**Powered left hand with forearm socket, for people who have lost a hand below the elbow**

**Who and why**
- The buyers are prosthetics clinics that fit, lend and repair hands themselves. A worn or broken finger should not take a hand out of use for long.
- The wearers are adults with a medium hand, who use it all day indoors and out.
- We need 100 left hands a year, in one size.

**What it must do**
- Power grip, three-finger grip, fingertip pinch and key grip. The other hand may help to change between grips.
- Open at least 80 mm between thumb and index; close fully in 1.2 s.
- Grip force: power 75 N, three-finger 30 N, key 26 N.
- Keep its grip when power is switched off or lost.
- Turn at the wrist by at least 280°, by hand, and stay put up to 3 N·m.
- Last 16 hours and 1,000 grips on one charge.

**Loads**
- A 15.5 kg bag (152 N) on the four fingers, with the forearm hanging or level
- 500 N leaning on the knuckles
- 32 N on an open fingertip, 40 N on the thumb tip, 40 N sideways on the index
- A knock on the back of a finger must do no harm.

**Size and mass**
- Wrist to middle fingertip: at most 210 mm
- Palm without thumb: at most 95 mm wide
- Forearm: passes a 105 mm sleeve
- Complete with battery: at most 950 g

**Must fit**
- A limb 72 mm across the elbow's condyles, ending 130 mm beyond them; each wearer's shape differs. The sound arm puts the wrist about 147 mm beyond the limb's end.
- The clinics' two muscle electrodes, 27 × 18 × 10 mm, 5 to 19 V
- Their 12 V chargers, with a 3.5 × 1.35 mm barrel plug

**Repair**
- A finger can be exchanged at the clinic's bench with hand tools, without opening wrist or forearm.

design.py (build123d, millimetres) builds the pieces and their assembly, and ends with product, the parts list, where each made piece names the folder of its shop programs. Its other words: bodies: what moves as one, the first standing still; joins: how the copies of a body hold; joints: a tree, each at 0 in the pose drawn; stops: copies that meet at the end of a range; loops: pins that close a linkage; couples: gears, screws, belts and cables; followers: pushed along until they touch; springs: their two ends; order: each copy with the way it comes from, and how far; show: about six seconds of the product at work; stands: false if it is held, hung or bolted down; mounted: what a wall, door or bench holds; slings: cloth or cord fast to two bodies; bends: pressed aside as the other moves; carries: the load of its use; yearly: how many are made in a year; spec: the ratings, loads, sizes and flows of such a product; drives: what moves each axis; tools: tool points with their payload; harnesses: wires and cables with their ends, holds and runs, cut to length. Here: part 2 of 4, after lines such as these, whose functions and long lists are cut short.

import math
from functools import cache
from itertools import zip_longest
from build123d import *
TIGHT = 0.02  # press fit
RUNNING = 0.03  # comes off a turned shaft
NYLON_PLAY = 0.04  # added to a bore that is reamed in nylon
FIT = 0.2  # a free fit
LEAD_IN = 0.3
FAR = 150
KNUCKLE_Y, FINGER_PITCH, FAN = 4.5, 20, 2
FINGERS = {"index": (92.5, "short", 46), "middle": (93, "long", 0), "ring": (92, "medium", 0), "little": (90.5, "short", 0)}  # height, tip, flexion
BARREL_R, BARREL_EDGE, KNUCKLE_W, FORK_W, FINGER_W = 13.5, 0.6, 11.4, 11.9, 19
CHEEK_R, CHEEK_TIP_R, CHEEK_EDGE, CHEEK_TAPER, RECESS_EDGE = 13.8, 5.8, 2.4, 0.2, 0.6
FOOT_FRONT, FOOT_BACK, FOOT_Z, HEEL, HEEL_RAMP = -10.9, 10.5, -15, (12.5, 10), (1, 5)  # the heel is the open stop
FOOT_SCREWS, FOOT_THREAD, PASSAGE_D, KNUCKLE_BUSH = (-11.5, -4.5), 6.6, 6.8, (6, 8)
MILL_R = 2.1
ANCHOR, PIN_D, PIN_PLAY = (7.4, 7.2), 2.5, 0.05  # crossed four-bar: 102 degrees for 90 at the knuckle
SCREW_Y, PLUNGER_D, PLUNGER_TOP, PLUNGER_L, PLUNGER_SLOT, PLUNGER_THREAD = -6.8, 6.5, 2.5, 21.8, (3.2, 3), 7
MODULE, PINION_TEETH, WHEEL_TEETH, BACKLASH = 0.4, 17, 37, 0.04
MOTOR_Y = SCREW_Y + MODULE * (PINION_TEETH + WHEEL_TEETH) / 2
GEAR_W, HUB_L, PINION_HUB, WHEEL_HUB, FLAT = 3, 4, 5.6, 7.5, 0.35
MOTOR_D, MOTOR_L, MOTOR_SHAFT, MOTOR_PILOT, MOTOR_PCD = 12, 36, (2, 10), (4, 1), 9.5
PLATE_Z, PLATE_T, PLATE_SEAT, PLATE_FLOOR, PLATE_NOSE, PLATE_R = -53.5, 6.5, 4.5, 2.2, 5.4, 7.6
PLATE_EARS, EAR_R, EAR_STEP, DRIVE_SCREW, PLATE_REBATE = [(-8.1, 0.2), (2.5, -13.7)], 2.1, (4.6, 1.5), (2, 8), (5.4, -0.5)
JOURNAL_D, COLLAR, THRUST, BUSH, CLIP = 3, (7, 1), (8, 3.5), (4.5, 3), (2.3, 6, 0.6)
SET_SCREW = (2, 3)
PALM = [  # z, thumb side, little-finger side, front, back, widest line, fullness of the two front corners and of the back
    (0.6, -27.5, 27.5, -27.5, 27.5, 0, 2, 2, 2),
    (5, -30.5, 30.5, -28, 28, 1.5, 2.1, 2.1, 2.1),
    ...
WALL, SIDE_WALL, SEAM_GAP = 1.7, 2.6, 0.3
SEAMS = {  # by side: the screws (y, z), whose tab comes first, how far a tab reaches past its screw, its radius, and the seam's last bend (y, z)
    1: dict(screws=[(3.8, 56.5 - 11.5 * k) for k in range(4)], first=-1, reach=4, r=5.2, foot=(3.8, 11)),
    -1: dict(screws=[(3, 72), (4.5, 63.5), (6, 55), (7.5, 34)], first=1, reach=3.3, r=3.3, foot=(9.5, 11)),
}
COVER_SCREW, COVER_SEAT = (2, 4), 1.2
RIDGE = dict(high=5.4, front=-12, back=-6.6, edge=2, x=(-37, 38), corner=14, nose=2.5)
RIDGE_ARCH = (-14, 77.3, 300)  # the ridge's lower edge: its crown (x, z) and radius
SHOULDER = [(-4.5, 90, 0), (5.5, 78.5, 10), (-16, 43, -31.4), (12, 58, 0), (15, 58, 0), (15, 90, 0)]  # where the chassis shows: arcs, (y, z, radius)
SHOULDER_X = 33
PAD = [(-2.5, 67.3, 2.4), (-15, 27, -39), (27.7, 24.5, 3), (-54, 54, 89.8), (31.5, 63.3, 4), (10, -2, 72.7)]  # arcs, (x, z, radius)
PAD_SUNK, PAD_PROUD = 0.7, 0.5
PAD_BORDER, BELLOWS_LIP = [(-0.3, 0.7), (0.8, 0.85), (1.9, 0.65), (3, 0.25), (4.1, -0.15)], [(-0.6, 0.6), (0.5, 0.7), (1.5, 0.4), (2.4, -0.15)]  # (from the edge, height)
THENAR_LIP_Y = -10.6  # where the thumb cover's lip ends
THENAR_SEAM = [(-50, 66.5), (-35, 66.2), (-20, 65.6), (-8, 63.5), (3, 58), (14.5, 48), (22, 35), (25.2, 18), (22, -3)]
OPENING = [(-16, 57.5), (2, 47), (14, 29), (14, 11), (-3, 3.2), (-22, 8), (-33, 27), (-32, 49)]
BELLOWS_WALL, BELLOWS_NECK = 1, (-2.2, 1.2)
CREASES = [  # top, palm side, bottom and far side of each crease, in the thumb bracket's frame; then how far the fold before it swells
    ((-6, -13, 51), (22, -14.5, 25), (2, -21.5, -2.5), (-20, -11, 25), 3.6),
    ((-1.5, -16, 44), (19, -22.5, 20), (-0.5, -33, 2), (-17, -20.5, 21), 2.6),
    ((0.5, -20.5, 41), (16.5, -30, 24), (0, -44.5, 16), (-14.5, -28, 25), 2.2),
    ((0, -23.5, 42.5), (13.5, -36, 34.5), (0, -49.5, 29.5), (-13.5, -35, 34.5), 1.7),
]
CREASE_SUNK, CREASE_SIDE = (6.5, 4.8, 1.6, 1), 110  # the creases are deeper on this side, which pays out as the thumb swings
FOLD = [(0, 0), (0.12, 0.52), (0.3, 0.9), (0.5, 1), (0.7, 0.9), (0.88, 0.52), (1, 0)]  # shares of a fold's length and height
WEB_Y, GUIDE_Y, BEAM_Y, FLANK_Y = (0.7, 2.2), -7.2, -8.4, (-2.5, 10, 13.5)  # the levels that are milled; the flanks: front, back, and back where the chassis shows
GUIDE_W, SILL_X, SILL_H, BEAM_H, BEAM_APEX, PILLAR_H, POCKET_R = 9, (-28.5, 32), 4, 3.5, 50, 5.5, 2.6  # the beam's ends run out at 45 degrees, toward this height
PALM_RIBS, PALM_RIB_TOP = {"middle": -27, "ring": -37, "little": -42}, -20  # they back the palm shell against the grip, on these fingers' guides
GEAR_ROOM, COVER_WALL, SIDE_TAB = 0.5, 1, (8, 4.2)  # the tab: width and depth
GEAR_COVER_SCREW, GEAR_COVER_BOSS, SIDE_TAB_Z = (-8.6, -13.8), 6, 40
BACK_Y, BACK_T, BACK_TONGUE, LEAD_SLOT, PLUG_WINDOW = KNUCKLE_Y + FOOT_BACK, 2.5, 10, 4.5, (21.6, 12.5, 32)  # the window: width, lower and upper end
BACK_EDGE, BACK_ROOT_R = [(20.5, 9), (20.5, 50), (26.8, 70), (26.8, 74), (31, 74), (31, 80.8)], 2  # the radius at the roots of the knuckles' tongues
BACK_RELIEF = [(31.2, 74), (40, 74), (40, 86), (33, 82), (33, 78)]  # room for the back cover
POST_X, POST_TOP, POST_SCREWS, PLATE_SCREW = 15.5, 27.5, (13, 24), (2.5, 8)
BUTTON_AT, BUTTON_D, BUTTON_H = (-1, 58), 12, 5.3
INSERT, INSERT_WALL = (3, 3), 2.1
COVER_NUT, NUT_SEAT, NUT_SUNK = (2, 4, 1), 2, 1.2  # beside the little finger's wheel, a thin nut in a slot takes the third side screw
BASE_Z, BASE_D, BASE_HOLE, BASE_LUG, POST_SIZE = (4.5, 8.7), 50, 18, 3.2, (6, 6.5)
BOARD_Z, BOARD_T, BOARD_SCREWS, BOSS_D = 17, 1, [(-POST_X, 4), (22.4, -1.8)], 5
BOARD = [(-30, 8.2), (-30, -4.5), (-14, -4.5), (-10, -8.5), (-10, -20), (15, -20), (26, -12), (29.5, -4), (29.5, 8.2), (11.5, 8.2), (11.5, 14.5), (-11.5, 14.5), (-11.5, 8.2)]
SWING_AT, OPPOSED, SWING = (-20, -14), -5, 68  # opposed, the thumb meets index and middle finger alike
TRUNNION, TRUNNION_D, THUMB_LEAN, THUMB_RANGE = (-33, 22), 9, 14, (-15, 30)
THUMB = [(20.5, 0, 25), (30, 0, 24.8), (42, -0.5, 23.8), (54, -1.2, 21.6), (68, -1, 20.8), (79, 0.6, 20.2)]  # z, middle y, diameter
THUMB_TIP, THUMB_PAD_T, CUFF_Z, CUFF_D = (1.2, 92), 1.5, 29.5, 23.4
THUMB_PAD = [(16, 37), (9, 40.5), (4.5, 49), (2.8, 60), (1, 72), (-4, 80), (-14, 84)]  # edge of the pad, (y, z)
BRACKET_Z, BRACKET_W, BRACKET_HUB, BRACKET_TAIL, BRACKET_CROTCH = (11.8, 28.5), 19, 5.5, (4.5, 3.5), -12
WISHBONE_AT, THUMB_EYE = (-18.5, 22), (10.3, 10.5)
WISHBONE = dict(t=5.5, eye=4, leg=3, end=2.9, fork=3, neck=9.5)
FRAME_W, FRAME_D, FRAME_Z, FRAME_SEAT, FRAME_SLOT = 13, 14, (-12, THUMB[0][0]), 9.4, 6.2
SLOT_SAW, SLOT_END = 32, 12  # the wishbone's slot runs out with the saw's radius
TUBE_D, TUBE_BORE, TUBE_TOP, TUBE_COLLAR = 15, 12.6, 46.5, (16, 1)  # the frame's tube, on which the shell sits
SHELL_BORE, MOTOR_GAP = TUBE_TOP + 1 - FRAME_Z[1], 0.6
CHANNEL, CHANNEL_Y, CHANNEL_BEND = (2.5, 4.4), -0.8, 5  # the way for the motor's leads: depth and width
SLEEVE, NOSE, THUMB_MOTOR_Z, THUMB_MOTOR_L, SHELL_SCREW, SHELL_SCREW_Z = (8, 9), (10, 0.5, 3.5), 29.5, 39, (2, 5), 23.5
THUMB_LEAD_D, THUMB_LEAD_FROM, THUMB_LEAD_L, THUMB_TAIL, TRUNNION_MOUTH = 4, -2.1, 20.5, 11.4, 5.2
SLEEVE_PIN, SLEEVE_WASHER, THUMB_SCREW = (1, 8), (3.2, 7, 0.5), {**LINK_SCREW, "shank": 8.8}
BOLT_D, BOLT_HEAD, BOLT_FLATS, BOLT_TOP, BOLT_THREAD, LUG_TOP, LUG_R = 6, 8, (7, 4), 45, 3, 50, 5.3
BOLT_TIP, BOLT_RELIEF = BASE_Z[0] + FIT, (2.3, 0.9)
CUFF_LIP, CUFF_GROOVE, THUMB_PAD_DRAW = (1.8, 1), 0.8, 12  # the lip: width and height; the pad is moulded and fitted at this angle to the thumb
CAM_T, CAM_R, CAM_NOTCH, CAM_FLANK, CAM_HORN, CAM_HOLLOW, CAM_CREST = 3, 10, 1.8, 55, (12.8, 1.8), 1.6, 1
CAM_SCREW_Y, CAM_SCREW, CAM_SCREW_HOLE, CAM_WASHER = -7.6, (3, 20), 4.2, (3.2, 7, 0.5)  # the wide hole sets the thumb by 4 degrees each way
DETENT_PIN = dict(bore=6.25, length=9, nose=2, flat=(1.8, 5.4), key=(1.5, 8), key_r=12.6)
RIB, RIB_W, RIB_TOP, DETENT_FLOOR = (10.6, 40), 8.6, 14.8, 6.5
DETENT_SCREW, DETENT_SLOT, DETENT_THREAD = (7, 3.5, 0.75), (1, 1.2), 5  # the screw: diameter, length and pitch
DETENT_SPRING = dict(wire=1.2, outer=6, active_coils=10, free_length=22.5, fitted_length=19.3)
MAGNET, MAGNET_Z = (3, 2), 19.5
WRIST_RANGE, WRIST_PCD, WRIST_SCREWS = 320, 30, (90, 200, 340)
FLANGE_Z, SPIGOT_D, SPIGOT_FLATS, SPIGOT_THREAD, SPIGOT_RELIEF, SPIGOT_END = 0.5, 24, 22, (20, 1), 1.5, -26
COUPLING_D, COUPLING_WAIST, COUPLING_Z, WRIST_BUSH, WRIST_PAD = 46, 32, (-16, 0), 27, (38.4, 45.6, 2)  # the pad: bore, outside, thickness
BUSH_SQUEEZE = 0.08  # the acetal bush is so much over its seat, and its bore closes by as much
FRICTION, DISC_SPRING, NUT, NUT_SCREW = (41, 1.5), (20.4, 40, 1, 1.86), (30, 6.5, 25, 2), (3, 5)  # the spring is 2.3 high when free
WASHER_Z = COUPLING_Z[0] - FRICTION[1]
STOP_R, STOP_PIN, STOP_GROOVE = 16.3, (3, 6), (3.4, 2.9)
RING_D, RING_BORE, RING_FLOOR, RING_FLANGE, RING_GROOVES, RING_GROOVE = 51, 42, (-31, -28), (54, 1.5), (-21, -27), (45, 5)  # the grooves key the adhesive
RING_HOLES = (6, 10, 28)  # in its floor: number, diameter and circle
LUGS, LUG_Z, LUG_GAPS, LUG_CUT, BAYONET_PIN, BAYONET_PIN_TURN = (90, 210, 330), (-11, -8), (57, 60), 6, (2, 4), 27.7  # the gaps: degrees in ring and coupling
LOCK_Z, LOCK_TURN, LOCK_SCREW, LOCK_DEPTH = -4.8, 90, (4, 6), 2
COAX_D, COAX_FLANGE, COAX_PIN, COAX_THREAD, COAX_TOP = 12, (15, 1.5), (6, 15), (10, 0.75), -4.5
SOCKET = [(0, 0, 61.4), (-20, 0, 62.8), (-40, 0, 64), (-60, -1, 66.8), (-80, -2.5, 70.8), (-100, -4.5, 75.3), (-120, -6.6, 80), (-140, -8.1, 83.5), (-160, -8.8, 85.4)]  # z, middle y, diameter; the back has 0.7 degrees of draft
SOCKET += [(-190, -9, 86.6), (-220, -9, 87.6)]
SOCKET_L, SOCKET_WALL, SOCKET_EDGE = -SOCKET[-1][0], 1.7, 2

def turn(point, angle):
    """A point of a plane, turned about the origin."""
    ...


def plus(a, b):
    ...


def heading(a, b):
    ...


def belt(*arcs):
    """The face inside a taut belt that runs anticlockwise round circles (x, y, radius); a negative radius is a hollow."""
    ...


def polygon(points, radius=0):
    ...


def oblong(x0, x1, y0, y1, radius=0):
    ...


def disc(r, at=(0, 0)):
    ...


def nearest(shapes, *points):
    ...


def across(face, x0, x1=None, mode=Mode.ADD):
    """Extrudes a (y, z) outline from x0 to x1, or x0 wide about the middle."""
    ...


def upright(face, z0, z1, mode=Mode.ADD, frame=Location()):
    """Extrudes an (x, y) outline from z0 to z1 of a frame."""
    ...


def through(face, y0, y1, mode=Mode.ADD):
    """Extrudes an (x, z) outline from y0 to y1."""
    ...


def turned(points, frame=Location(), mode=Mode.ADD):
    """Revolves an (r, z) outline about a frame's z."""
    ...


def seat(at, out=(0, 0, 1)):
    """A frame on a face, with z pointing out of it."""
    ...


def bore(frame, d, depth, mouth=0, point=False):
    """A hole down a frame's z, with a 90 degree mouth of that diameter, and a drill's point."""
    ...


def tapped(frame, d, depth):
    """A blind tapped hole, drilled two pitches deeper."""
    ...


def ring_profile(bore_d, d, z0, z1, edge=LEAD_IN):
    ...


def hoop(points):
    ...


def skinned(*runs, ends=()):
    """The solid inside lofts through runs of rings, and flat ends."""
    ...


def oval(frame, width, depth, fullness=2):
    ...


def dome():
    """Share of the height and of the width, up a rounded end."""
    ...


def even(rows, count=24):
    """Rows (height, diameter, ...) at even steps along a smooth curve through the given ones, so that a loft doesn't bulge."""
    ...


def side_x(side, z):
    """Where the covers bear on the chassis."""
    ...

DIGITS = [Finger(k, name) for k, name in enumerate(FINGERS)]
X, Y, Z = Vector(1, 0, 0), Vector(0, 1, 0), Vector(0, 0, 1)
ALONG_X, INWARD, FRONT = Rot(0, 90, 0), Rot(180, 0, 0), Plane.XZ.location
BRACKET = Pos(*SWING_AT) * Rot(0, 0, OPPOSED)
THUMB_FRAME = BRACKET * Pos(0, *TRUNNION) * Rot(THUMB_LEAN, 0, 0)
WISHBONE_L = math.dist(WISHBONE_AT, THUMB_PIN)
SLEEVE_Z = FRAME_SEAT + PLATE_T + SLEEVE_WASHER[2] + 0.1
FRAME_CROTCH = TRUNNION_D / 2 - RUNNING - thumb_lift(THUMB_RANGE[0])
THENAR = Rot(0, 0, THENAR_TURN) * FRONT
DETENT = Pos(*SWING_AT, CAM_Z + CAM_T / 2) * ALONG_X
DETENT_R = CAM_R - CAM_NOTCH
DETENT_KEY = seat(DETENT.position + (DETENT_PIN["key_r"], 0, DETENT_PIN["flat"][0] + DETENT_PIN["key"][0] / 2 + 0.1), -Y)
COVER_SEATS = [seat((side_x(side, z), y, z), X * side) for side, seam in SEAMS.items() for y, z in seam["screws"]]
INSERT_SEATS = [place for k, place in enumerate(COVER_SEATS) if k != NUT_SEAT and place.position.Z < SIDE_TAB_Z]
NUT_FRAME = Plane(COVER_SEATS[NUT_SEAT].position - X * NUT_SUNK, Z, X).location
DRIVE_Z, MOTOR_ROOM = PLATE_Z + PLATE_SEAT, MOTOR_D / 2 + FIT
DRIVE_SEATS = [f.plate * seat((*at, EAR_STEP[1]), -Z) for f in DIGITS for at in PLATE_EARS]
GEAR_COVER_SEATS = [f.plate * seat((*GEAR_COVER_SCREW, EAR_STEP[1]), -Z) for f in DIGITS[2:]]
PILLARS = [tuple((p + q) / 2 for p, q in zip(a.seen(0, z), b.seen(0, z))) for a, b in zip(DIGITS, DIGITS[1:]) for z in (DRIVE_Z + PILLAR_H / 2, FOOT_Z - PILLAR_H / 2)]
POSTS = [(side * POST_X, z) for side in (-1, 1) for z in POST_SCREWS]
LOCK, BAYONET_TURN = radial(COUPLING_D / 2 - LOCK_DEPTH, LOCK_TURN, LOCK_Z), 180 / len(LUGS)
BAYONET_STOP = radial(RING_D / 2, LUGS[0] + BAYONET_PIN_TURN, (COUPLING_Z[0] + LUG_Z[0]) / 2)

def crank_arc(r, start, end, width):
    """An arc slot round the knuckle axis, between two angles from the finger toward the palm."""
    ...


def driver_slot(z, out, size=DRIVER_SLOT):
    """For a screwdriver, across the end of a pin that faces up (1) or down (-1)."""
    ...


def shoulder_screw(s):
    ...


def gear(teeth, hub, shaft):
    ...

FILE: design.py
def make_pinion():
    return gear(PINION_TEETH, PINION_HUB, MOTOR_SHAFT[0])


def make_gear_wheel():
    return gear(WHEEL_TEETH, WHEEL_HUB, JOURNAL_D)


def gear_plate_outline(grow=0):
    with BuildSketch() as outline:
        back_ear, front_ear = ((*at, EAR_R + grow) for at in PLATE_EARS)
        add(belt((0, SCREW_Y, PLATE_NOSE + grow), front_ear, (0, MOTOR_Y, PLATE_R + grow), back_ear))
        add(oblong(-FAR, FAR, FOOT_BACK - 1 + grow, FAR), mode=Mode.SUBTRACT)
    return outline.face()


def gear_plate_rebate():
    (x, y), back = PLATE_REBATE, MOTOR_Y + MOTOR_D / 4
    return polygon([(-FAR, back), (0, back), (0, y), (x, y), (x, -FAR), (FAR, -FAR), (FAR, FAR), (-FAR, FAR)])


def make_gear_plate():
    """Its spigot enters the plunger's reamed guide and lines the lead screw up with its nut; a screw on each side holds it down."""
    with BuildPart() as plate:
        upright(gear_plate_outline(), 0, PLATE_SEAT)
        turned(ring_profile(0, PLUNGER_D - RUNNING, PLATE_FLOOR, PLATE_T), Pos(0, SCREW_Y))
        bore(seat((0, MOTOR_Y, PLATE_T)), MOTOR_D + FIT, PLATE_T - PLATE_FLOOR)
        upright(gear_plate_rebate(), PLATE_FLOOR, PLATE_T, Mode.SUBTRACT)
        bore(seat((0, MOTOR_Y, PLATE_T)), MOTOR_PILOT[0], PLATE_T)
        bore(seat((0, SCREW_Y, 0), -Z), *THRUST)
        bore(seat((0, SCREW_Y, PLATE_T)), BUSH[0], PLATE_T)
        for at in PLATE_EARS:
            bore(seat((*at, 0), -Z), DRIVE_SCREW[0] + 2 * FIT, PLATE_SEAT)
            bore(seat((*at, 0), -Z), *EAR_STEP)
        for side in (-1, 1):
            bore(seat((side * MOTOR_PCD / 2, MOTOR_Y, 0), -Z), 2.2, PLATE_FLOOR, countersink(2))
    return plate.part


# ---------------------------------------------------------------- palm

@cache
def palm_skin(inset=0):
    """The palm's outer body, or the room that lies so far inside it."""
    hoops, rows = [], list(even(PALM, 20))
    for k, (z, left, right, front, back, widest, thenar, ulnar, dorsal) in enumerate(rows):
        points, half = [], (right - left) / 2
        for c, s in (turn((1, 0), 105 + 15 * i) for i in range(24)):
            n, deep = (dorsal, back - widest) if s > 0 else (ulnar if c > 0 else thenar, widest - front)
            r = (abs(c) ** n + abs(s) ** n) ** (-1 / n)
            out = Vector(math.copysign(abs(c) ** (n - 1), c) / half, math.copysign(abs(s) ** (n - 1), s) / deep).normalized()
            past = inset / 4 * ((k == len(rows) - 1) - (k == 0))
            points.append(Vector(left + half + half * r * c, widest + deep * r * s, z + past) - out * inset)
        hoops.append(hoop(points))
    return Solid.make_loft(hoops)


def on_palm(start, out):
    """Where a ray leaves the palm, and the way that the skin faces there."""
    return max(palm_skin().find_intersection_points(Axis(start, out)), key=lambda hit: out.dot(hit[0]))


def raised_border(edge, frame, section, count):
    """A blend that rises from the palm's skin round an outline, which is seen along a frame's z."""
    plane, sections = Plane(frame), []
    section = [*section, (section[-1][0], -WALL / 2), (section[0][0], -WALL / 2)]
    line = [on_palm(plane.from_local_coords(edge @ (k / count)), plane.z_dir) for k in range(count)]
    for k, (point, normal) in enumerate(line):
        away = (line[(k + 1) % count][0] - line[k - 1][0]).cross(normal).normalized()
        sections.append([on_palm(point + away * far, normal)[0] + normal * high for far, high in section])
    *top, outer, inner = zip(*sections)
    return skinned(top, [top[-1], outer], [outer, inner], [inner, top[0]])


def between_sides():
    """Seen from the front: what lies between the two flats that the covers are screwed to."""
    edge = lambda side: [(side * BASE_D, 0), (side * BASE_D, PALM[2][0]), *((side_x(side, row[0]), row[0]) for row in PALM[2:]), (side_x(side, PALM[-1][0]), FAR)]
    return polygon(edge(1) + edge(-1)[::-1])


def knuckle_cuts():
    """Cuts the room that the knuckles' feet and the turning cheeks need."""
    for f in DIGITS:
        upright(disc(CHEEK_R + 0.4), -FINGER_PITCH / 2 - 2, FINGER_PITCH / 2 + 2, Mode.SUBTRACT, f.knuckle * ALONG_X * Rot(0, 0, 180))
        upright(oblong(-KNUCKLE_W / 2 - FIT, KNUCKLE_W / 2 + FIT, FOOT_FRONT - FIT, FOOT_BACK + FIT), FOOT_Z, 0, Mode.SUBTRACT, f.knuckle)


def pad_outline(grow=0):
    return belt(*((x, z, r + grow) for x, z, r in PAD))


def thenar_outline(grow=0):
    with BuildSketch() as outline:
        with BuildLine():
            seam = Spline(*(plus(p, turn((grow, 0), heading((-20, 20), p))) for p in THENAR_SEAM))
            Polyline(seam @ 1, ((seam @ 0).X, (seam @ 1).Y), seam @ 0)
        make_face()
    return outline.face()


def seam_cut(keep):
    """Cuts along the seams that weave between the side screws; keep is -1 for the palm's side, 1 for the back."""
    for side, s in SEAMS.items():
        ways = [s["first"] * (-1) ** k for k in range(len(s["screws"]) + 1)]
        crests = [*((y + way * s["reach"], z) for (y, z), way in zip(s["screws"], ways)), s["foot"]]
        arcs = [(y - way * s["r"], z, -keep * way * s["r"] - SEAM_GAP / 2) for (y, z), way in zip(crests, ways)]
        top, foot = (crests[k][0] + keep * SEAM_GAP / 2 for k in (0, -1))
        arcs = [(keep * FAR, FAR, 0), (top, FAR, 0), *arcs, (foot, -1, 0), (keep * FAR, -1, 0)]
        across(oblong(-FAR, FAR, -1, FAR) - belt(*arcs[::keep]), 0, side * FAR, Mode.SUBTRACT)


@cache
def palm_room():
    with BuildPart() as room:
        add(palm_skin(WALL))
        upright(between_sides(), -FAR, FAR, Mode.INTERSECT, FRONT)
    return room.part


def cover_openings():
    across(belt(*SHOULDER), SHOULDER_X, FAR, Mode.SUBTRACT)
    with BuildPart(mode=Mode.PRIVATE) as hole:
        turned([(0, -1), (1.15, -1), (1.15, COVER_SEAT), (2.2, COVER_SEAT), (2.2, 5), (0, 5)])
    add([place * hole.part for place in COVER_SEATS], mode=Mode.SUBTRACT)


def under_ridge(lower=0):
    x, z, r = RIDGE_ARCH
    return disc(r - lower, (x, z - r))


def ridge_plan(inset=0):
    """Seen from above, the ridge follows the palm round its corners."""
    s = RIDGE
    nose_y, corner_y = s["back"] - 1, s["front"] + s["corner"]
    run = math.sqrt((s["corner"] - s["nose"]) ** 2 - (corner_y - nose_y) ** 2) + 0.01
    left, right = ([(x, 0, 0), (x - side * (s["nose"] - inset), nose_y, s["nose"] - inset), (x - side * (s["nose"] - inset + run), corner_y, s["corner"] - inset)]
                   for side, x in ((-1, s["x"][0] + inset), (1, s["x"][1] - inset)))
    return belt(*left, *right[::-1])


def ridge_band():
    return under_ridge(-RIDGE["high"]) - under_ridge()


def ridge_outline():
    bar = (ridge_band() & oblong(*RIDGE["x"], 0, FAR)).face()
    return bar.fillet_2d(RIDGE["edge"], bar.vertices())


def ridge():
    """The front chassis' upper edge: an arched bar of one section, which shows between palm shell and knuckles."""
    with BuildPart() as bar:
        upright(ridge_plan(), 0, FAR)
        through(ridge_band(), -FAR, FAR, Mode.INTERSECT)
        arches = bar.faces().sort_by(SortBy.AREA)[-2:]
        fillet([edge for edge in arches.edges() if edge.center().Y < -1], RIDGE["edge"])
        split(bisect_by=Plane.XZ.offset(-RIDGE["back"]))
    return bar.part


def make_palm_shell():
    with BuildPart() as recess:
        upright(pad_outline(SEAM_GAP), 0, FAR, frame=FRONT)
        add(palm_skin(PAD_SUNK), mode=Mode.SUBTRACT)
    with BuildPart() as room:
        add(palm_room())
        through(chassis_guides(FIT), GUIDE_Y - FIT, 0)
        for f in DIGITS[1:]:
            through(f.flat * oblong(-1, 1, PALM_RIBS[f.name], PALM_RIB_TOP), -FAR, GUIDE_Y - FIT, Mode.SUBTRACT)
    with BuildPart() as shell:
        add(palm_skin())
        add(raised_border(pad_outline().outer_wire(), FRONT, PAD_BORDER, 96))
        seam_cut(-1)
        upright(thenar_outline(SEAM_GAP), -3, FAR, Mode.SUBTRACT, THENAR)
        add(recess.part, mode=Mode.SUBTRACT)
        add(room.part, mode=Mode.SUBTRACT)
        through(oblong(-BASE_D, BASE_D, 0, FAR) - under_ridge(SEAM_GAP), -FAR, FAR, Mode.SUBTRACT)
        cover_openings()
    return shell.part


def make_palm_pad():
    with BuildPart() as pad:
        add(palm_skin(-PAD_PROUD))
        upright(pad_outline(), 0, FAR, Mode.INTERSECT, FRONT)
        add(palm_skin(PAD_SUNK), mode=Mode.SUBTRACT)
    return pad.part


def make_thumb_cover():
    with BuildPart() as lip:  # tucks under the palm shell
        add(palm_skin(WALL + 0.1))
        upright(thenar_outline(2.5) & oblong(-5, FAR, 26, 58), 0, FAR, Mode.INTERSECT, THENAR)
        upright(oblong(-FAR, FAR, THENAR_LIP_Y, FAR), 0, FAR, Mode.SUBTRACT)
    with BuildPart() as root:
        add(palm_skin(WALL - 0.5))
        upright(thenar_outline(-0.5) & oblong(-4, FAR, 27, 57), 5, FAR, Mode.INTERSECT, THENAR)
    with BuildPart() as cover:
        add(palm_skin())
        add(raised_border(hoop(OPENING), THENAR, BELLOWS_LIP, 32))
        seam_cut(-1)
        upright(thenar_outline(), -3, FAR, Mode.INTERSECT, THENAR)
        add(palm_room(), mode=Mode.SUBTRACT)
        add(root.part + lip.part - palm_skin(WALL + 1.1))
        upright(Face(hoop(OPENING)), 0, FAR, Mode.SUBTRACT, THENAR)
        cover_openings()
    return cover.part


def make_back_cover():
    with BuildPart() as cover:
        add(palm_skin())
        seam_cut(1)
        add(palm_room(), mode=Mode.SUBTRACT)
        cover_openings()
        knuckle_cuts()
        upright(disc(BUTTON_D / 2 + SEAM_GAP, BUTTON_AT), -FAR, 0, Mode.SUBTRACT, FRONT)
    return cover.part


@cache
def bellows_creases():
    """Rings of points from the neck to the cuff, and the way out of each point."""
    count, plane = 16, Plane(THENAR)
    edge, out = hoop(OPENING).edge(), plane.z_dir
    creases = [[on_palm(plane.from_local_coords(edge @ (k / count)), out)[0] + out * BELLOWS_NECK[1] for k in range(count)]]
    normals = [[out.cross(plane.from_local_coords(edge % (k / count))) for k in range(count)]]
    angles = [turn((1, 0), 360 * k / count) for k in range(count)]
    for *corners, _ in CREASES:
        top, near, bottom, far = ((BRACKET * Pos(p)).position for p in corners)
        creases.append([(top + near + bottom + far) / 4 + (top - bottom) * c / 2 + (near - far) * s / 2 + (top + bottom - near - far) * (c * c - s * s) / 4 for c, s in angles])
    cuff, cuff_r = Plane(THUMB_FRAME), CUFF_D / 2 + BELLOWS_WALL
    spokes = [cuff.x_dir * s + cuff.y_dir * c for c, s in angles]
    creases += [[cuff.origin + cuff.z_dir * z + spoke * cuff_r for spoke in spokes] for z in (CUFF_Z - 3, CUFF_Z)]
    return creases, normals + [ring_normals(*three) for three in zip(creases, creases[1:-2], creases[2:])] + [spokes, spokes]


def ring_normals(before, ring, after):
    return [((after[k] - p).normalized() + (p - before[k]).normalized() if before != ring != after else after[k] - before[k]).cross(ring[(k + 1) % len(ring)] - ring[k - 1]).normalized()
            for k, p in enumerate(ring)]


def bellows_runs(inset=0):
    """The bellows' outside, or the face that lies so far inside it: a run of rings for each fold."""
    (creases, normals), sunk, runs = bellows_creases(), (0, *CREASE_SUNK, 0, 0), []
    shares = [max(0, turn((1, 0), 360 * k / len(creases[0]) - CREASE_SIDE)[0]) ** 2 for k in range(len(creases[0]))]
    for n, swell in enumerate([c[-1] for c in CREASES] + [0, 0]):
        rings = [[a + (b - a) * t + (out_a * (1 - t) + out_b * t).normalized() * (min(swell, 0.3 * (b - a).length) * high - share * sunk[n + (t > 0.5)] * (1 - high))
                  for a, b, out_a, out_b, share in zip(*creases[n:n + 2], *normals[n:n + 2], shares)] for t, high in (FOLD if swell else (FOLD[0], FOLD[-1]))]
        ways = [ring_normals(*three) for three in zip([rings[0], *rings], rings, [*rings[1:], rings[-1]])]
        ways[0], ways[-1] = ways[0] if sunk[n] else normals[n], ways[-1] if sunk[n + 1] else normals[n + 1]
        root, *rings = ([p - way * inset for p, way in zip(*pair)] for pair in zip([rings[0], *rings], [normals[n], *ways]))
        runs += [[runs[-1][-1], root, rings[0]], rings] if inset and sunk[n] else [rings]
    return [[[p - Plane(THENAR).z_dir * (BELLOWS_NECK[1] - BELLOWS_NECK[0]) for p in runs[0][0]], runs[0][0]], *runs]


def bellows_inside(inset):
    """The inner face, which ends in the cuff's lip"""
    (*runs, (low, top)), spokes, (wide, high) = bellows_runs(inset), bellows_creases()[1][-1], CUFF_LIP
    step = [p - Plane(THUMB_FRAME).z_dir * wide for p in top]
    lip = [[p - spoke * high for p, spoke in zip(ring, spokes)] for ring in (step, top)]
    return [*runs, [low, step], [step, lip[0]], lip]


def make_bellows():
    """Its neck is glued into the thumb cover; its cuff is glued on the thumb shell, with its lip in a groove."""
    outside, inside = bellows_runs(), bellows_inside(BELLOWS_WALL)
    with BuildPart() as bellows:
        add(skinned(*outside, *inside, [outside[0][0], inside[0][0]], [outside[-1][-1], inside[-1][-1]]))
    return bellows.part


# ---------------------------------------------------------------- chassis

def insert_boss(place):
    upright(disc(INSERT[0] / 2 + INSERT_WALL), -INSERT[1] - 1.7, 1, frame=place)


def insert_hole(place):
    bore(place * Pos(0, 0, 1), INSERT[0], INSERT[1] + 1.8)


def knuckle_line(z, left=-KNUCKLE_W / 2 - FIT, right=KNUCKLE_W / 2 + FIT):
    """Seen from the front: a line across the palm, in four facets that are each square to their finger."""
    return [DIGITS[0].seen(-FINGER_PITCH, z), *[f.seen(x, z) for f in DIGITS for x in (left, right)][1:-1], DIGITS[-1].seen(FINGER_PITCH, z)]


def drive_line(rise=0):
    return knuckle_line(DRIVE_Z + rise, PLATE_EARS[0][0] - EAR_R - FIT, PLATE_REBATE[0] + FIT)


@cache
def chassis_outline():
    return (polygon(drive_line() + knuckle_line(FOOT_Z)[::-1]) & between_sides()).face()


def chassis_guides(grow=0):
    """What lies between the outer sides of the first and the last guide."""
    half, low, high = GUIDE_W / 2 + grow, DRIVE_Z - 3, FOOT_Z + 3
    return polygon([DIGITS[0].seen(-half, high), DIGITS[0].seen(-half, low), DIGITS[-1].seen(half, low), DIGITS[-1].seen(half, high)])


def chassis_pockets():
    half, low, high = GUIDE_W / 2, DRIVE_Z + SILL_H, FOOT_Z - BEAM_H
    return [polygon([a.seen(half, z), b.seen(-half, z), b.seen(-half, high), a.seen(half, high)], POCKET_R)
            for a, b, z in zip(DIGITS, DIGITS[1:], (LUG_TOP + 1 - FINGERS["index"][0], low, low))]


def chassis_windows():
    """Through the web, between the pillars."""
    half, low, high = GUIDE_W / 2 + 1, DRIVE_Z + PILLAR_H + 3, FOOT_Z - PILLAR_H - 2
    return [polygon([a.seen(half, low), b.seen(-half, low), b.seen(-half, high), a.seen(half, high)], POCKET_R) for a, b in zip(DIGITS, DIGITS[1:])]


def chassis_flank(side):
    return DIGITS[0 if side < 0 else -1].flat * oblong(side * MOTOR_ROOM, side * FAR, -FAR, 0)


def chassis_levels():
    """What stands on the web, toward the palm and toward the back: the level that each reaches, and its outlines."""
    lug, sill = oblong(SWING_AT[0] - LUG_R, SWING_AT[0] + LUG_R, 0, LUG_TOP), polygon(drive_line(-1) + drive_line(SILL_H)[::-1]) & oblong(*SILL_X, 0, FAR)
    pillars = [polygon([a.seen(MOTOR_ROOM, z0), b.seen(-MOTOR_ROOM, z0), b.seen(-MOTOR_ROOM, z1), a.seen(MOTOR_ROOM, z1)])
               for a, b in zip(DIGITS, DIGITS[1:]) for z0, z1 in ((PLATE_Z, DRIVE_Z + PILLAR_H), (FOOT_Z - PILLAR_H, 0))]
    beam = Pos(0, BEAM_APEX) * Rot(0, 0, 45) * oblong(0, FAR, 0, FAR) - under_ridge(BEAM_H / 2)
    front = [(SWING_AT[1] - LUG_R, [lug]), (RIDGE["front"], [sill & chassis_guides()]), (BEAM_Y, [beam]),
             (GUIDE_Y, [chassis_guides() - chassis_pockets()]), (RIDGE["back"], [ridge_outline()]), (FLANK_Y[0], [DIGITS[-1].flat * oblong(0, FAR, -FAR, 0)])]
    back = [(BACK_Y, pillars), (FLANK_Y[2], [chassis_flank(1) & oblong(0, FAR, SHOULDER[3][1] + SEAM_GAP, FAR)]), (FLANK_Y[1], [chassis_flank(-1), chassis_flank(1)])]
    return [[(y, [(shape & chassis_outline()).face() for shape in shapes]) for y, shapes in side] for side in (front, back)]


def lug_nose():
    """Seen from above: the corners that are milled off the thumb bolt's lug."""
    return Pos(*SWING_AT) * (oblong(-LUG_R - 1, LUG_R + 1, -LUG_R - 1, 0) - disc(LUG_R))


def chassis_threads():
    """The M2 holes that are tapped right through: where each starts, and its depth."""
    below = [(place * Pos(0, 0, EAR_STEP[1] - PLATE_SEAT), PILLAR_H + 1) for place in DRIVE_SEATS + GEAR_COVER_SEATS]
    return below + [(place, PILLAR_H + 1) for place in COVER_SEATS if place.position.Z > SIDE_TAB_Z]


def make_front_chassis():
    """One milled frame: the knuckles stand on its four plunger guides, the drives hang under them, and six pillars between the motors carry the back plate."""
    front, back = chassis_levels()
    with BuildPart() as chassis:
        through(chassis_outline(), *WEB_Y)
        for y, shapes in front + back:
            for shape in shapes:
                through(shape, *sorted((y, sum(WEB_Y) / 2)))
        add(ridge())
        for window in chassis_windows():
            through(window, *WEB_Y, Mode.SUBTRACT)
        upright(lug_nose(), 0, LUG_TOP, Mode.SUBTRACT)
        bore(seat((*SWING_AT, LUG_TOP)), BOLT_THREAD + 2 * FIT, FAR)
        bore(seat((*SWING_AT, BOLT_TOP)), BOLT_HEAD + 2 * FIT, FAR)
        for f in DIGITS:
            bore(f.knuckle * Pos(0, SCREW_Y, FOOT_Z), PLUNGER_D, FAR)
        for place, depth in chassis_threads():
            tapped(place * Pos(0, 0, FIT), 2, depth + FIT)
        for x, z in PILLARS:
            tapped(seat((x, BACK_Y, z), Y), PLATE_SCREW[0], FOOT_THREAD)
    return chassis.part


def gear_space(grow):
    """The room that each gear plate and its gears take, and so much more."""
    wheel_r, hub_r = MODULE * (WHEEL_TEETH / 2 + 1), JOURNAL_D / 2 - FLAT + SET_SCREW[1] + 0.2
    with BuildPart() as space:
        upright(belt((0, SCREW_Y, wheel_r + grow), (0, MOTOR_Y, PLATE_R + grow), (*PLATE_EARS[0], EAR_R + grow - FIT)), -COLLAR[1] - GEAR_W - grow, PLATE_T)
        upright(gear_plate_outline(grow - FIT) & oblong(-FAR, FAR, -FAR, SCREW_Y), -COLLAR[1] - grow + GEAR_ROOM, PLATE_T)
        upright(belt((0, SCREW_Y, hub_r + grow), (0, MOTOR_Y, hub_r + grow)), -COLLAR[1] - GEAR_W - HUB_L - grow, 0)
    return [f.plate * space.part for f in DIGITS]


def make_gear_cover():
    """A tray under the gears, which the back plate closes behind."""
    (wide, deep), (_, flats, high) = SIDE_TAB, COVER_NUT
    with BuildPart() as cover:
        add(gear_space(GEAR_ROOM + COVER_WALL))
        for place in GEAR_COVER_SEATS:
            upright(disc(GEAR_COVER_BOSS / 2), -PLATE_SEAT, 0, frame=place)
        for place in COVER_SEATS:
            if place.position.Z < SIDE_TAB_Z:
                insert_boss(place)
        for side, seam in SEAMS.items():
            (y, z), top = seam["screws"][-1], SIDE_TAB_Z + PLATE_SEAT
            through(polygon([(side * FAR, z), (side * FAR, top), (side_x(side, top) - side * deep, top), (side_x(side, z) - side * deep, z)]), y - wide / 2, y + wide / 2)
        add(gear_space(GEAR_ROOM), mode=Mode.SUBTRACT)
        insert_boss(INSERT_SEATS[-1])
        through(between_sides() & polygon([*drive_line(), (BASE_D, 0), (-BASE_D, 0)]), -FAR, BACK_Y - FIT, Mode.INTERSECT)
        add(palm_skin(WALL + 0.3), mode=Mode.INTERSECT)
        upright(disc(INSERT[0] / 2 + INSERT_WALL), -high - FIT - COVER_WALL, 0, frame=NUT_FRAME)
        upright(oblong(-FINGER_PITCH, 1.5 * FINGER_PITCH, SCREW_Y - 2, FAR), -COLLAR[1] - GEAR_W - GEAR_ROOM, PLATE_T, Mode.SUBTRACT, DIGITS[1].plate)
        for f in DIGITS:
            upright(gear_plate_outline(GEAR_ROOM - FIT), -COLLAR[1], PLATE_SEAT, Mode.SUBTRACT, f.plate)
        upright(disc(BOLT_HEAD / 2 + COVER_WALL + GEAR_ROOM, SWING_AT), 0, FAR, Mode.SUBTRACT)
        for place in INSERT_SEATS:
            insert_hole(place)
        upright(hexagon(flats + FIT) + oblong(0, 2 * wide, -(flats + FIT) / 2, (flats + FIT) / 2), -high - FIT, 0, Mode.SUBTRACT, NUT_FRAME)
        bore(NUT_FRAME * Pos(0, 0, 2 * NUT_SUNK), COVER_SCREW[0] + FIT, COVER_SCREW[1] + 1)
        upright(disc(MODULE * (WHEEL_TEETH / 2 + 1) + 0.3), -GEAR_W - 0.3, PLATE_T, Mode.SUBTRACT, DIGITS[-1].wheel)
        for place in GEAR_COVER_SEATS:
            bore(place, DRIVE_SCREW[0] + 3 * FIT, PLATE_SEAT)
            bore(place * INWARD, EAR_STEP[0], PLATE_T + GEAR_W)
    return cover.part


def back_plate_holes():
    return [*(f.seen(0, z) for f in DIGITS for z in FOOT_SCREWS), *PILLARS, *POSTS]

def back_plate_outline():
    with BuildSketch() as outline:
        add(polygon(BACK_EDGE + [(-x, z + 2 * (z > 70)) for x, z in BACK_EDGE[::-1]], 2))
        for f in DIGITS:
            add(f.flat * oblong(-BACK_TONGUE / 2, BACK_TONGUE / 2, FOOT_Z, -0.5, 3))
            if f.name in ("middle", "ring"):
                add(f.flat * oblong(-LEAD_SLOT / 2, LEAD_SLOT / 2, BOARD_Z - f.knuckle.position.Z, FOOT_Z - 1, 2), mode=Mode.SUBTRACT)
        roots = [f.seen(side * BACK_TONGUE / 2, FOOT_SCREWS[0]) for f in DIGITS for side in (-1, 1)][1:-1]
        fillet(nearest(outline.vertices(), *roots), BACK_ROOT_R)
        add([polygon([(side * x, z) for x, z in BACK_RELIEF]) for side in (-1, 1)], mode=Mode.SUBTRACT)
        add([disc(countersink(PLATE_SCREW[0]) / 2 + 1.2, at) for at in PILLARS])
        add(oblong(-PLUG_WINDOW[0] / 2, PLUG_WINDOW[0] / 2, *PLUG_WINDOW[1:], 2), mode=Mode.SUBTRACT)
    return outline.face()


def make_back_plate():
    """Closes the front chassis to a box, holds the knuckles, and is screwed twice to each post of the rear chassis."""
    with BuildPart() as plate:
        upright(back_plate_outline(), -BACK_T, 0)
        for x, z in back_plate_holes():
            bore(seat((x, z, -BACK_T), -Z), PLATE_SCREW[0] + 2 * FIT, BACK_T, countersink(PLATE_SCREW[0]))
    return plate.part


def base_outline():
    return belt((0, 0, BASE_D / 2), (*SWING_AT, BASE_LUG), (0, 0, BASE_D / 2), (SWING_AT[0] + RIB[1], SWING_AT[1] - RIB_W / 2, 0))


def detent_rib():
    return Pos(*SWING_AT) * oblong(*RIB, -RIB_W / 2, RIB_W / 2)


def detent_way():
    return Pos(*SWING_AT) * oblong(RIB[1], RIB[1] + 14, -12, 6.5, 3.2)


def plate_posts():
    return [Pos(side * POST_X, BACK_Y) * oblong(-POST_SIZE[0] / 2, POST_SIZE[0] / 2, -POST_SIZE[1], 0) for side in (-1, 1)]


def base_posts():
    fronts = BOARD_SCREWS[0][1] - BOSS_D / 2, BACK_Y - POST_SIZE[1]
    return [*(oblong(x - POST_SIZE[0] / 2, x + POST_SIZE[0] / 2, y, BACK_Y) for x, y in zip((-POST_X, POST_X), fronts)), disc(BOSS_D / 2, BOARD_SCREWS[1]),
            Pos(*SWING_AT) * oblong(RIB[0], RIB[0] + 2, -RIB_W / 2, 1)]  # the last props the board by the thumb's plug


def wrist_screws():
    return [turn((WRIST_PCD / 2, 0), angle) for angle in WRIST_SCREWS]


def make_rear_chassis():
    with BuildPart() as base:
        upright(base_outline(), *BASE_Z)
        upright(detent_rib(), BASE_Z[1], RIB_TOP)
        for post in base_posts():
            upright(post, BASE_Z[1], BOARD_Z)
        for post in plate_posts():
            upright(post, BOARD_Z, POST_TOP)
        bore(seat((0, 0, BASE_Z[1])), BASE_HOLE, FAR)
        bore(seat((*SWING_AT, BASE_Z[1])), BOLT_THREAD, FAR)
        for at in wrist_screws():
            bore(seat((*at, BASE_Z[1])), 3.4, FAR, countersink(3))
        for at in BOARD_SCREWS:
            tapped(seat((*at, BOARD_Z)), 2, 4)
        for x, z in POSTS:
            tapped(seat((x, BACK_Y, z), Y), PLATE_SCREW[0], POST_SIZE[1] + 1)
        upright(detent_way(), DETENT_FLOOR, RIB_TOP, Mode.SUBTRACT)
        bore(DETENT * Pos(0, 0, RIB[1] + 1), DETENT_PIN["bore"], RIB[1] + 2 - DETENT_R, point=True)
        bore(DETENT_KEY * Pos(0, 0, RIB_W / 2), DETENT_PIN["key"][0], RIB_W)
        bore(DETENT * Pos(0, 0, RIB[1] + 1), DETENT_SCREW[0], DETENT_THREAD + 1)
    return base.part


def main_board_outline():
    return polygon(BOARD, 1)


def make_main_board():
    with BuildPart() as board:
        upright(main_board_outline(), 0, BOARD_T)
        for at in BOARD_SCREWS:
            bore(seat((*at, BOARD_T)), 2.2, BOARD_T)
    return board.part


# ---------------------------------------------------------------- thumb

@cache
def thumb_skin(inset=0):
    z, y, d = THUMB[-1]
    rows = [(z, d - 2 * inset, y) for z, y, d in THUMB]
    rows += [(z + (THUMB_TIP[1] - inset - z) * up, (d - 2 * inset) * wide, y + (THUMB_TIP[0] - y) * up) for up, wide in dome()]
    return Solid.make_loft([oval(Pos(0, y, z) * Rot(0, 0, 135), d, d) for z, d, y in even(rows, 32)])


def thumb_pad_zone(gap=0):
    with BuildSketch() as zone:
        with BuildLine():
            edge = Spline(*(plus(p, (gap, gap)) for p in THUMB_PAD))
            Polyline(edge @ 1, (-FAR, (edge @ 1).Y), (-FAR, FAR), (FAR, FAR), (FAR, (edge @ 0).Y), edge @ 0)
        make_face()
    return zone.face()


def make_thumb_pad():
    with BuildPart() as pad:
        add(thumb_skin())
        across(thumb_pad_zone(FIT), FAR, mode=Mode.INTERSECT)
        add(thumb_skin(THUMB_PAD_T), mode=Mode.SUBTRACT)
    return pad.part


def shell_seats():
    return [seat((0, side * (TUBE_D / 2 + 2), SHELL_SCREW_Z), Y * side) for side in (-1, 1)]


def make_thumb_shell():
    """Its reamed bore sits on the frame's tube, and it stands clear of the motor"""
    with BuildPart() as recess:
        across(thumb_pad_zone(), FAR)
        add(thumb_skin(THUMB_PAD_T), mode=Mode.SUBTRACT)
    top, (deep, wide) = THUMB_MOTOR_Z + THUMB_MOTOR_L + 1, CHANNEL
    with BuildPart() as shell:
        add(thumb_skin())
        add(recess.part, mode=Mode.SUBTRACT)
        upright(disc(CUFF_D) - disc(CUFF_D / 2), 0, CUFF_Z + FIT, Mode.SUBTRACT)
        upright(disc(CUFF_D) - disc(CUFF_D / 2 - CUFF_GROOVE), CUFF_Z - CUFF_LIP[0], CUFF_Z + FIT, Mode.SUBTRACT)  # for the lip of the bellows' cuff
        bore(seat((0, 0, FRAME_Z[1]), -Z), TUBE_D + NYLON_PLAY, SHELL_BORE, point=True)
        bore(seat((0, 0, 0), -Z), MOTOR_D + 2 * MOTOR_GAP, top)
        bore(seat((0, 0, 0), -Z), MOTOR_D - 2, top + 13, point=True)
        for r, z in (TUBE_D / 2, TUBE_TOP + CHANNEL_BEND), (MOTOR_D / 2 + 2 * FIT, top):
            upright(Pos(0, CHANNEL_Y) * oblong(0, r + deep, -wide / 2, wide / 2, 1.5), 0, z, Mode.SUBTRACT)
        for place in shell_seats():
            bore(place * Pos(0, 0, 5), 4.4, 5)
            bore(place, 2.3, 3)
    return shell.part


def thumb_frame_outline():
    y, gap, collar, under = FRAME_D / 2, TRUNNION_D / 2, TUBE_COLLAR[0], FRAME_Z[1] - TUBE_COLLAR[1]
    with BuildSketch() as side:
        add(oblong(-y, y, *FRAME_Z))
        add(oblong(-collar / 2, collar / 2, under - MILL_R, FRAME_Z[1]) - [disc(MILL_R, (side * (y + MILL_R), under - MILL_R)) for side in (-1, 1)])
        add(belt((*THUMB_EYE, WISHBONE["end"]), (y, THUMB_EYE[1] + 5, 0), (y, THUMB_EYE[1] - 5, 0)))
        fillet(nearest(side.vertices(), (y, THUMB_EYE[1] + 5), (y, THUMB_EYE[1] - 5)), MILL_R)
        add(oblong(-gap, gap, -FAR, FRAME_CROTCH, MILL_R), mode=Mode.SUBTRACT)
        chamfer(side.vertices().group_by(Axis.Y)[0], 0.5)
    return side.face()


def sleeve_holes():
    return [SLEEVE[1] * share for share in (0.25, 0.75)]


def make_thumb_frame():
    """Carries the thumb's motor and screw. Its tube takes the shell's load past the motor; its fork rides on the trunnion,
    spares the screw all bending, and is the open stop"""
    top, eye, s = seat((0, 0, THUMB_MOTOR_Z)), seat((FRAME_W / 2, *THUMB_EYE), X), THUMB_SCREW
    with BuildPart() as frame:
        across(thumb_frame_outline(), FRAME_W)
        upright(disc(TUBE_D / 2), FRAME_Z[1], TUBE_TOP)
        chamfer(frame.edges().sort_by(Axis.Z)[-1], LEAD_IN)
        bore(seat((0, 0, TUBE_TOP)), TUBE_BORE, TUBE_TOP - THUMB_MOTOR_Z)
        across(oblong(FRAME_SLOT, FAR, -FAR, SLOT_END + SLOT_SAW / 2, SLOT_SAW / 2), WISHBONE["eye"] + FIT, mode=Mode.SUBTRACT)
        bore(eye, s["head"] + FIT, s["head_h"])
        bore(eye, s["d"], s["head_h"] + s["shank"])
        bore(eye, s["thread"], FRAME_W)
        bore(seat((0, 0, 0), -Z), THRUST[0], FRAME_SEAT + THRUST[1])
        bore(top, BUSH[0], THUMB_MOTOR_Z)
        bore(top, NOSE[0] - NOSE[1], THUMB_MOTOR_Z - FRAME_SEAT - PLATE_T)
        bore(top, NOSE[0], NOSE[2] + 1)
        for z in sleeve_holes():
            bore(seat((TUBE_D, 0, SLEEVE_Z + z), X), 2.5, FAR)  # for punch and key
        for side in (-1, 1):
            bore(seat((0, side * TUBE_D / 2, SHELL_SCREW_Z), Y * side), SHELL_SCREW[0], TUBE_D / 2)
    return frame.part


def make_thumb_pin():
    return shoulder_screw(THUMB_SCREW)


def tail_hole():
    return SLEEVE_Z + sleeve_holes()[0] - FRAME_SEAT


def make_thumb_lead_screw():
    """Its collar takes the grip; a pull goes through the pin in its tail to the sleeve and its washer"""
    with BuildPart() as screw:
        turned(ring_profile(0, JOURNAL_D - TIGHT, -COLLAR[1], THUMB_TAIL))
        turned(ring_profile(0, THUMB_LEAD_D, -THUMB_LEAD_L, 0, 0.5))
        upright(disc(COLLAR[0] / 2), -COLLAR[1], 0)
        upright(disc(THUMB_LEAD_D) - disc(THUMB_LEAD_D / 2 - 0.5), THUMB_LEAD_FROM, -COLLAR[1], Mode.SUBTRACT)
        bore(seat((0, -JOURNAL_D, tail_hole()), -Y), SLEEVE_PIN[0], FAR)
        driver_slot(-THUMB_LEAD_L, -1)
    return screw.part


def make_shaft_sleeve():
    (d, length), (pin, screw) = SLEEVE, sleeve_holes()
    with BuildPart() as sleeve:
        turned(ring_profile(MOTOR_SHAFT[0], d, 0, length))
        bore(seat((0, 0, 0), -Z), JOURNAL_D, length / 2)
        bore(seat((0, -d / 2, pin), -Y), SLEEVE_PIN[0], d)
        bore(seat((0, -d / 2, screw), -Y), SET_SCREW[0], d / 2 - 0.1)
    return sleeve.part


def make_trunnion_nut():
    with BuildPart() as nut:
        turned(ring_profile(0, TRUNNION_D - 2 * RUNNING, -BRACKET_W / 2, BRACKET_W / 2, 0.5))
        for side in (-1, 1):
            bore(seat((side * TRUNNION_D / 2, 0, 0), X * side), THUMB_LEAD_D, TRUNNION_D / 2, TRUNNION_MOUTH)
    return nut.part


def wishbone_outline():
    s, wide = WISHBONE, FRAME_W / 2
    half = [(wide, -s["end"]), (wide, s["fork"] + 1), (s["eye"] / 2, s["neck"]), (s["eye"] / 2, WISHBONE_L + s["end"])]
    with BuildSketch() as plan:
        add(polygon(half + [(-x, y) for x, y in half[::-1]]))
        fillet([v for v in plan.vertices() if 0 < v.Y < WISHBONE_L], MILL_R)
        add(oblong(s["leg"] - wide, wide - s["leg"], -FAR, s["fork"], 3), mode=Mode.SUBTRACT)
    return plan.face()


def make_wishbone():
    with BuildPart() as link:
        upright(wishbone_outline(), -WISHBONE["t"] / 2, WISHBONE["t"] / 2)
        for y in (0, WISHBONE_L):
            across(disc((PIN_D + PIN_PLAY) / 2, (y, 0)), FAR, mode=Mode.SUBTRACT)
    return link.part


def bracket_plan():
    wide, gap, end = BRACKET_W / 2, (FRAME_W + FIT) / 2, TRUNNION[0] - BRACKET_Z[1] + TRUNNION[1] - 0.5
    with BuildSketch() as plan:
        add(belt((0, *BRACKET_TAIL), (4 - wide, BRACKET_CROTCH, 4), (-wide, end, 0), (wide, end, 0), (wide - 4, BRACKET_CROTCH, 4)))
        add(oblong(-gap, gap, -FAR, BRACKET_CROTCH, 3.1), mode=Mode.SUBTRACT)
    return plan.face()


def bracket_side():
    low, high = BRACKET_Z
    return belt((*TRUNNION, high - TRUNNION[1]), (BRACKET_CROTCH - 3, low, 0), (sum(BRACKET_TAIL), low, 0), (sum(BRACKET_TAIL), high, 0))


def make_thumb_bracket():
    with BuildPart() as bracket:
        upright(bracket_plan(), *BRACKET_Z)
        across(bracket_side(), FAR, mode=Mode.INTERSECT)
        bore(seat((0, 0, BRACKET_Z[1])), BOLT_D, FAR, BOLT_D + 2 * LEAD_IN)
        across(disc(TRUNNION_D / 2, TRUNNION), FAR, mode=Mode.SUBTRACT)
        across(disc((PIN_D - TIGHT) / 2, WISHBONE_AT), FAR, mode=Mode.SUBTRACT)
        bore(seat((0, CAM_SCREW_Y, BRACKET_Z[1])), CAM_SCREW_HOLE, FAR)
        bore(seat((0, sum(BRACKET_TAIL), MAGNET_Z), Y), MAGNET[0] + 0.1, MAGNET[1] + LEAD_IN)
    return bracket.part


def cam_outline():
    """Two horns stop the thumb on the detent's rib, opposed and lateral, and the pin holds it there by the flank of a notch."""
    (reach, r), nose = CAM_HORN, DETENT_PIN["nose"]
    x, y = turn((DETENT_R + nose, DETENT_PIN["bore"] / 2 - RUNNING - nose), CAM_FLANK)
    flank, crest = x - nose, x - nose - CAM_CREST
    notch = [(math.sqrt(reach**2 - (RIB_W / 2 + r) ** 2), -RIB_W / 2 - r, r), (DETENT_R - FIT + CAM_HOLLOW, CAM_HOLLOW - RIB_W / 2, -CAM_HOLLOW),
             (*turn((flank + CAM_HOLLOW, y - 0.4), -CAM_FLANK), -CAM_HOLLOW), (*turn((crest, math.sqrt((CAM_R - CAM_CREST) ** 2 - crest**2)), -CAM_FLANK), CAM_CREST)]
    lateral = [(*turn((x, -y), SWING), r) for x, y, r in notch[::-1]]
    return belt(*notch, (0, 0, CAM_R), *lateral, (0, 0, BRACKET_HUB), (*turn((0, CAM_SCREW_Y), OPPOSED), 3.3))


def make_thumb_cam():
    with BuildPart() as cam:
        upright(cam_outline(), 0, CAM_T)
        bore(seat((0, 0, CAM_T)), BOLT_D + 0.1, CAM_T)
        bore(seat((*turn((0, CAM_SCREW_Y), OPPOSED), CAM_T)), CAM_SCREW[0], CAM_T)
    return cam.part


def make_thumb_bolt():
    """A shoulder pivot: the thumb swings on it, and it ties the front chassis to the rear one"""
    with BuildPart() as bolt:
        turned(ring_profile(0, BOLT_THREAD, BOLT_TIP, BRACKET_Z[0]))
        turned(ring_profile(0, BOLT_D - RUNNING, BASE_Z[1], BOLT_TOP, 0.2))
        upright(disc(BOLT_HEAD / 2), BRACKET_Z[1] + 0.1, BOLT_TOP)
        chamfer(bolt.edges().group_by(Axis.Z)[-1], LEAD_IN)
        upright(disc(BOLT_D) - disc(BOLT_RELIEF[0] / 2), BASE_Z[1] - BOLT_RELIEF[1], BASE_Z[1], Mode.SUBTRACT)
        for side in (-1, 1):
            upright(oblong(-FAR, FAR, side * BOLT_FLATS[0] / 2, side * FAR), BOLT_TOP - BOLT_FLATS[1], BOLT_TOP, Mode.SUBTRACT)
        tapped(seat((0, 0, BOLT_TOP)), 3, 6)
    return bolt.part


def make_detent_pin():
    """Its nose bears on the cam along a line; a cross pin over the flat keeps it upright"""
    s = DETENT_PIN
    r, (flat, flat_l) = s["bore"] / 2 - RUNNING, s["flat"]
    with BuildPart() as pin:
        turned(ring_profile(0, 2 * r, -1, s["length"]))
        across(oblong(-r - 0.01, r + 0.01, 0, FAR, s["nose"]), FAR, mode=Mode.INTERSECT)
        upright(oblong(-FAR, -flat, -FAR, FAR), 0, flat_l, Mode.SUBTRACT)
    return pin.part


def make_detent_screw():
    """A slotted plug, screwed in flush with the rib's end"""
    d, length, _ = DETENT_SCREW
    with BuildPart() as plug:
        turned(ring_profile(0, d, -length, 0))
        driver_slot(0, 1, DETENT_SLOT)
    return plug.part


def make_detent_spring():
    s = DETENT_SPRING
    with BuildPart() as spring:
        upright(disc(s["outer"] / 2) - disc(s["outer"] / 2 - s["wire"]), 0, s["fitted_length"])
    return spring.part


# ---------------------------------------------------------------- wrist

def make_wrist_plate():
    with BuildPart() as plate:
        turned(ring_profile(COAX_D, BASE_D, FLANGE_Z, BASE_Z[0]))
        turned(ring_profile(COAX_D, SPIGOT_D - 2 * RUNNING, WASHER_Z, BASE_Z[0]))
        turned(ring_profile(COAX_D, SPIGOT_THREAD[0], SPIGOT_END, 0, 0.7))
        upright(disc(SPIGOT_D) - disc(SPIGOT_THREAD[0] / 2 - 0.75), WASHER_Z - SPIGOT_RELIEF, WASHER_Z, Mode.SUBTRACT)
        upright(disc(SPIGOT_D) - between_flats(), WASHER_Z, COUPLING_Z[0] + 0.5, Mode.SUBTRACT)
        bore(seat((0, 0, BASE_Z[0])), COAX_FLANGE[0] + FIT, BASE_Z[0] - COAX_TOP + COAX_FLANGE[1])
        for at in wrist_screws():
            bore(seat((*at, BASE_Z[0])), 3, BASE_Z[0] - FLANGE_Z)
        bore(seat((0, -STOP_R, BASE_Z[0])), STOP_PIN[0] - TIGHT, BASE_Z[0] - FLANGE_Z)
    return plate.part


def between_flats(play=0):
    return oblong(-FAR, FAR, -(SPIGOT_FLATS + play) / 2, (SPIGOT_FLATS + play) / 2)


def make_wrist_bush():
    with BuildPart() as bush:
        turned(ring_profile(SPIGOT_D + BUSH_SQUEEZE, WRIST_BUSH + BUSH_SQUEEZE, COUPLING_Z[0] + FIT, FAR))
        split(bisect_by=Plane.XY.offset(COUPLING_Z[1]), keep=Keep.BOTTOM)
    return bush.part


def make_wrist_pad():
    """The thrust bearing, which lies outside the wrist plate's holes."""
    inner, outer, t = WRIST_PAD
    with BuildPart() as pad:
        upright(disc(outer / 2) - disc((inner + FIT) / 2), FLANGE_Z - t, FLANGE_Z)
    return pad.part


def stop_groove():
    end = WRIST_RANGE / 2 - math.degrees((STOP_GROOVE[0] - STOP_PIN[0]) / 2 / STOP_R)
    return crank_arc(STOP_R, 180 - end, 180 + end, STOP_GROOVE[0])


def lug_gaps(r, span):
    """What is milled away between the bayonet's lugs."""
    return [crank_arc(r, angle + BAYONET_TURN - 90 - span / 2, angle + BAYONET_TURN - 90 + span / 2, LUG_CUT) for angle in LUGS]


def ring_gaps():
    return lug_gaps((COUPLING_D + FIT - LUG_CUT) / 2, LUG_GAPS[0])


def coupling_gaps():
    return lug_gaps((RING_BORE - FIT + LUG_CUT) / 2, LUG_GAPS[1])


def make_wrist_coupling():
    """Its three lugs turn in under those of the lamination ring."""
    low, high = COUPLING_Z
    with BuildPart() as coupling:
        turned(ring_profile(WRIST_BUSH, COUPLING_D - 2 * RUNNING, low, FLANGE_Z - WRIST_PAD[2]))
        turned(ring_profile(WRIST_BUSH, WRIST_PAD[0], low + 1, high))
        bore(seat((0, 0, high)), WRIST_BUSH, 1, WRIST_BUSH + 2 * LEAD_IN)
        upright(disc(COUPLING_D) - disc(COUPLING_WAIST / 2), LUG_Z[0] - FIT, LUG_Z[1], Mode.SUBTRACT)
        for gap in coupling_gaps():
            upright(gap, low, LUG_Z[0], Mode.SUBTRACT)
        upright(stop_groove(), high - STOP_GROOVE[1], high, Mode.SUBTRACT)
        bore(LOCK * Pos(0, 0, LOCK_DEPTH), LOCK_SCREW[0] + PIN_PLAY, LOCK_DEPTH)
    return coupling.part


def make_friction_washer():
    """Keyed on the spigot's flats, so that no torque reaches spring and nut."""
    with BuildPart() as washer:
        upright(disc(FRICTION[0] / 2) - (disc(SPIGOT_D / 2 + FIT) & between_flats(FIT)), 0, FRICTION[1])
    return washer.part


def make_ring_nut():
    d, high, pcd, hole = NUT
    with BuildPart() as nut:
        turned(ring_profile(SPIGOT_THREAD[0], d, -high, 0))
        bore(seat((0, d / 2, -high / 2), Y), NUT_SCREW[0], d / 2)
        for side in (-1, 1):
            bore(seat((side * pcd / 2, 0, -high), -Z), hole, 3, point=True)  # for a pin spanner
    return nut.part


def ring_holes():
    count, _, circle = RING_HOLES
    return [turn((circle / 2, 0), 360 * k / count) for k in range(count)]


def make_lamination_ring():
    """Its flange bears on the socket's end."""
    with BuildPart() as ring:
        turned(ring_profile(COAX_THREAD[0], RING_D, RING_FLOOR[0], 0))
        upright(disc(RING_FLANGE[0] / 2), -RING_FLANGE[1], 0)
        bore(seat((0, 0, 0)), COUPLING_D, -LUG_Z[1], COUPLING_D + 2 * LEAD_IN)
        bore(seat((0, 0, 0)), RING_BORE, -RING_FLOOR[1])
        upright(disc(COUPLING_D / 2), COUPLING_Z[0] - 0.5, LUG_Z[0], Mode.SUBTRACT)
        for gap in ring_gaps():
            upright(gap, LUG_Z[0] - 0.5, 0, Mode.SUBTRACT)
        for z in RING_GROOVES:
            upright(disc(RING_D) - disc(RING_GROOVE[0] / 2), z - RING_GROOVE[1] / 2, z + RING_GROOVE[1] / 2, Mode.SUBTRACT)
        for at in ring_holes():
            upright(disc(RING_HOLES[1] / 2, at), *RING_FLOOR, Mode.SUBTRACT)
        bore(LOCK * Pos(0, 0, LOCK_SCREW[1]), *LOCK_SCREW)
        bore(BAYONET_STOP, *BAYONET_PIN)
    return ring.part


# ---------------------------------------------------------------- socket

@cache
def socket_skin(inset=0):
    return Solid.make_loft([Wire.make_circle(d / 2 - inset, Plane((0, y, z - inset * (z < 1 - SOCKET_L)), x_dir=turn((1, 0), 120))) for z, d, y in even([(z, d, y) for z, y, d in SOCKET])])
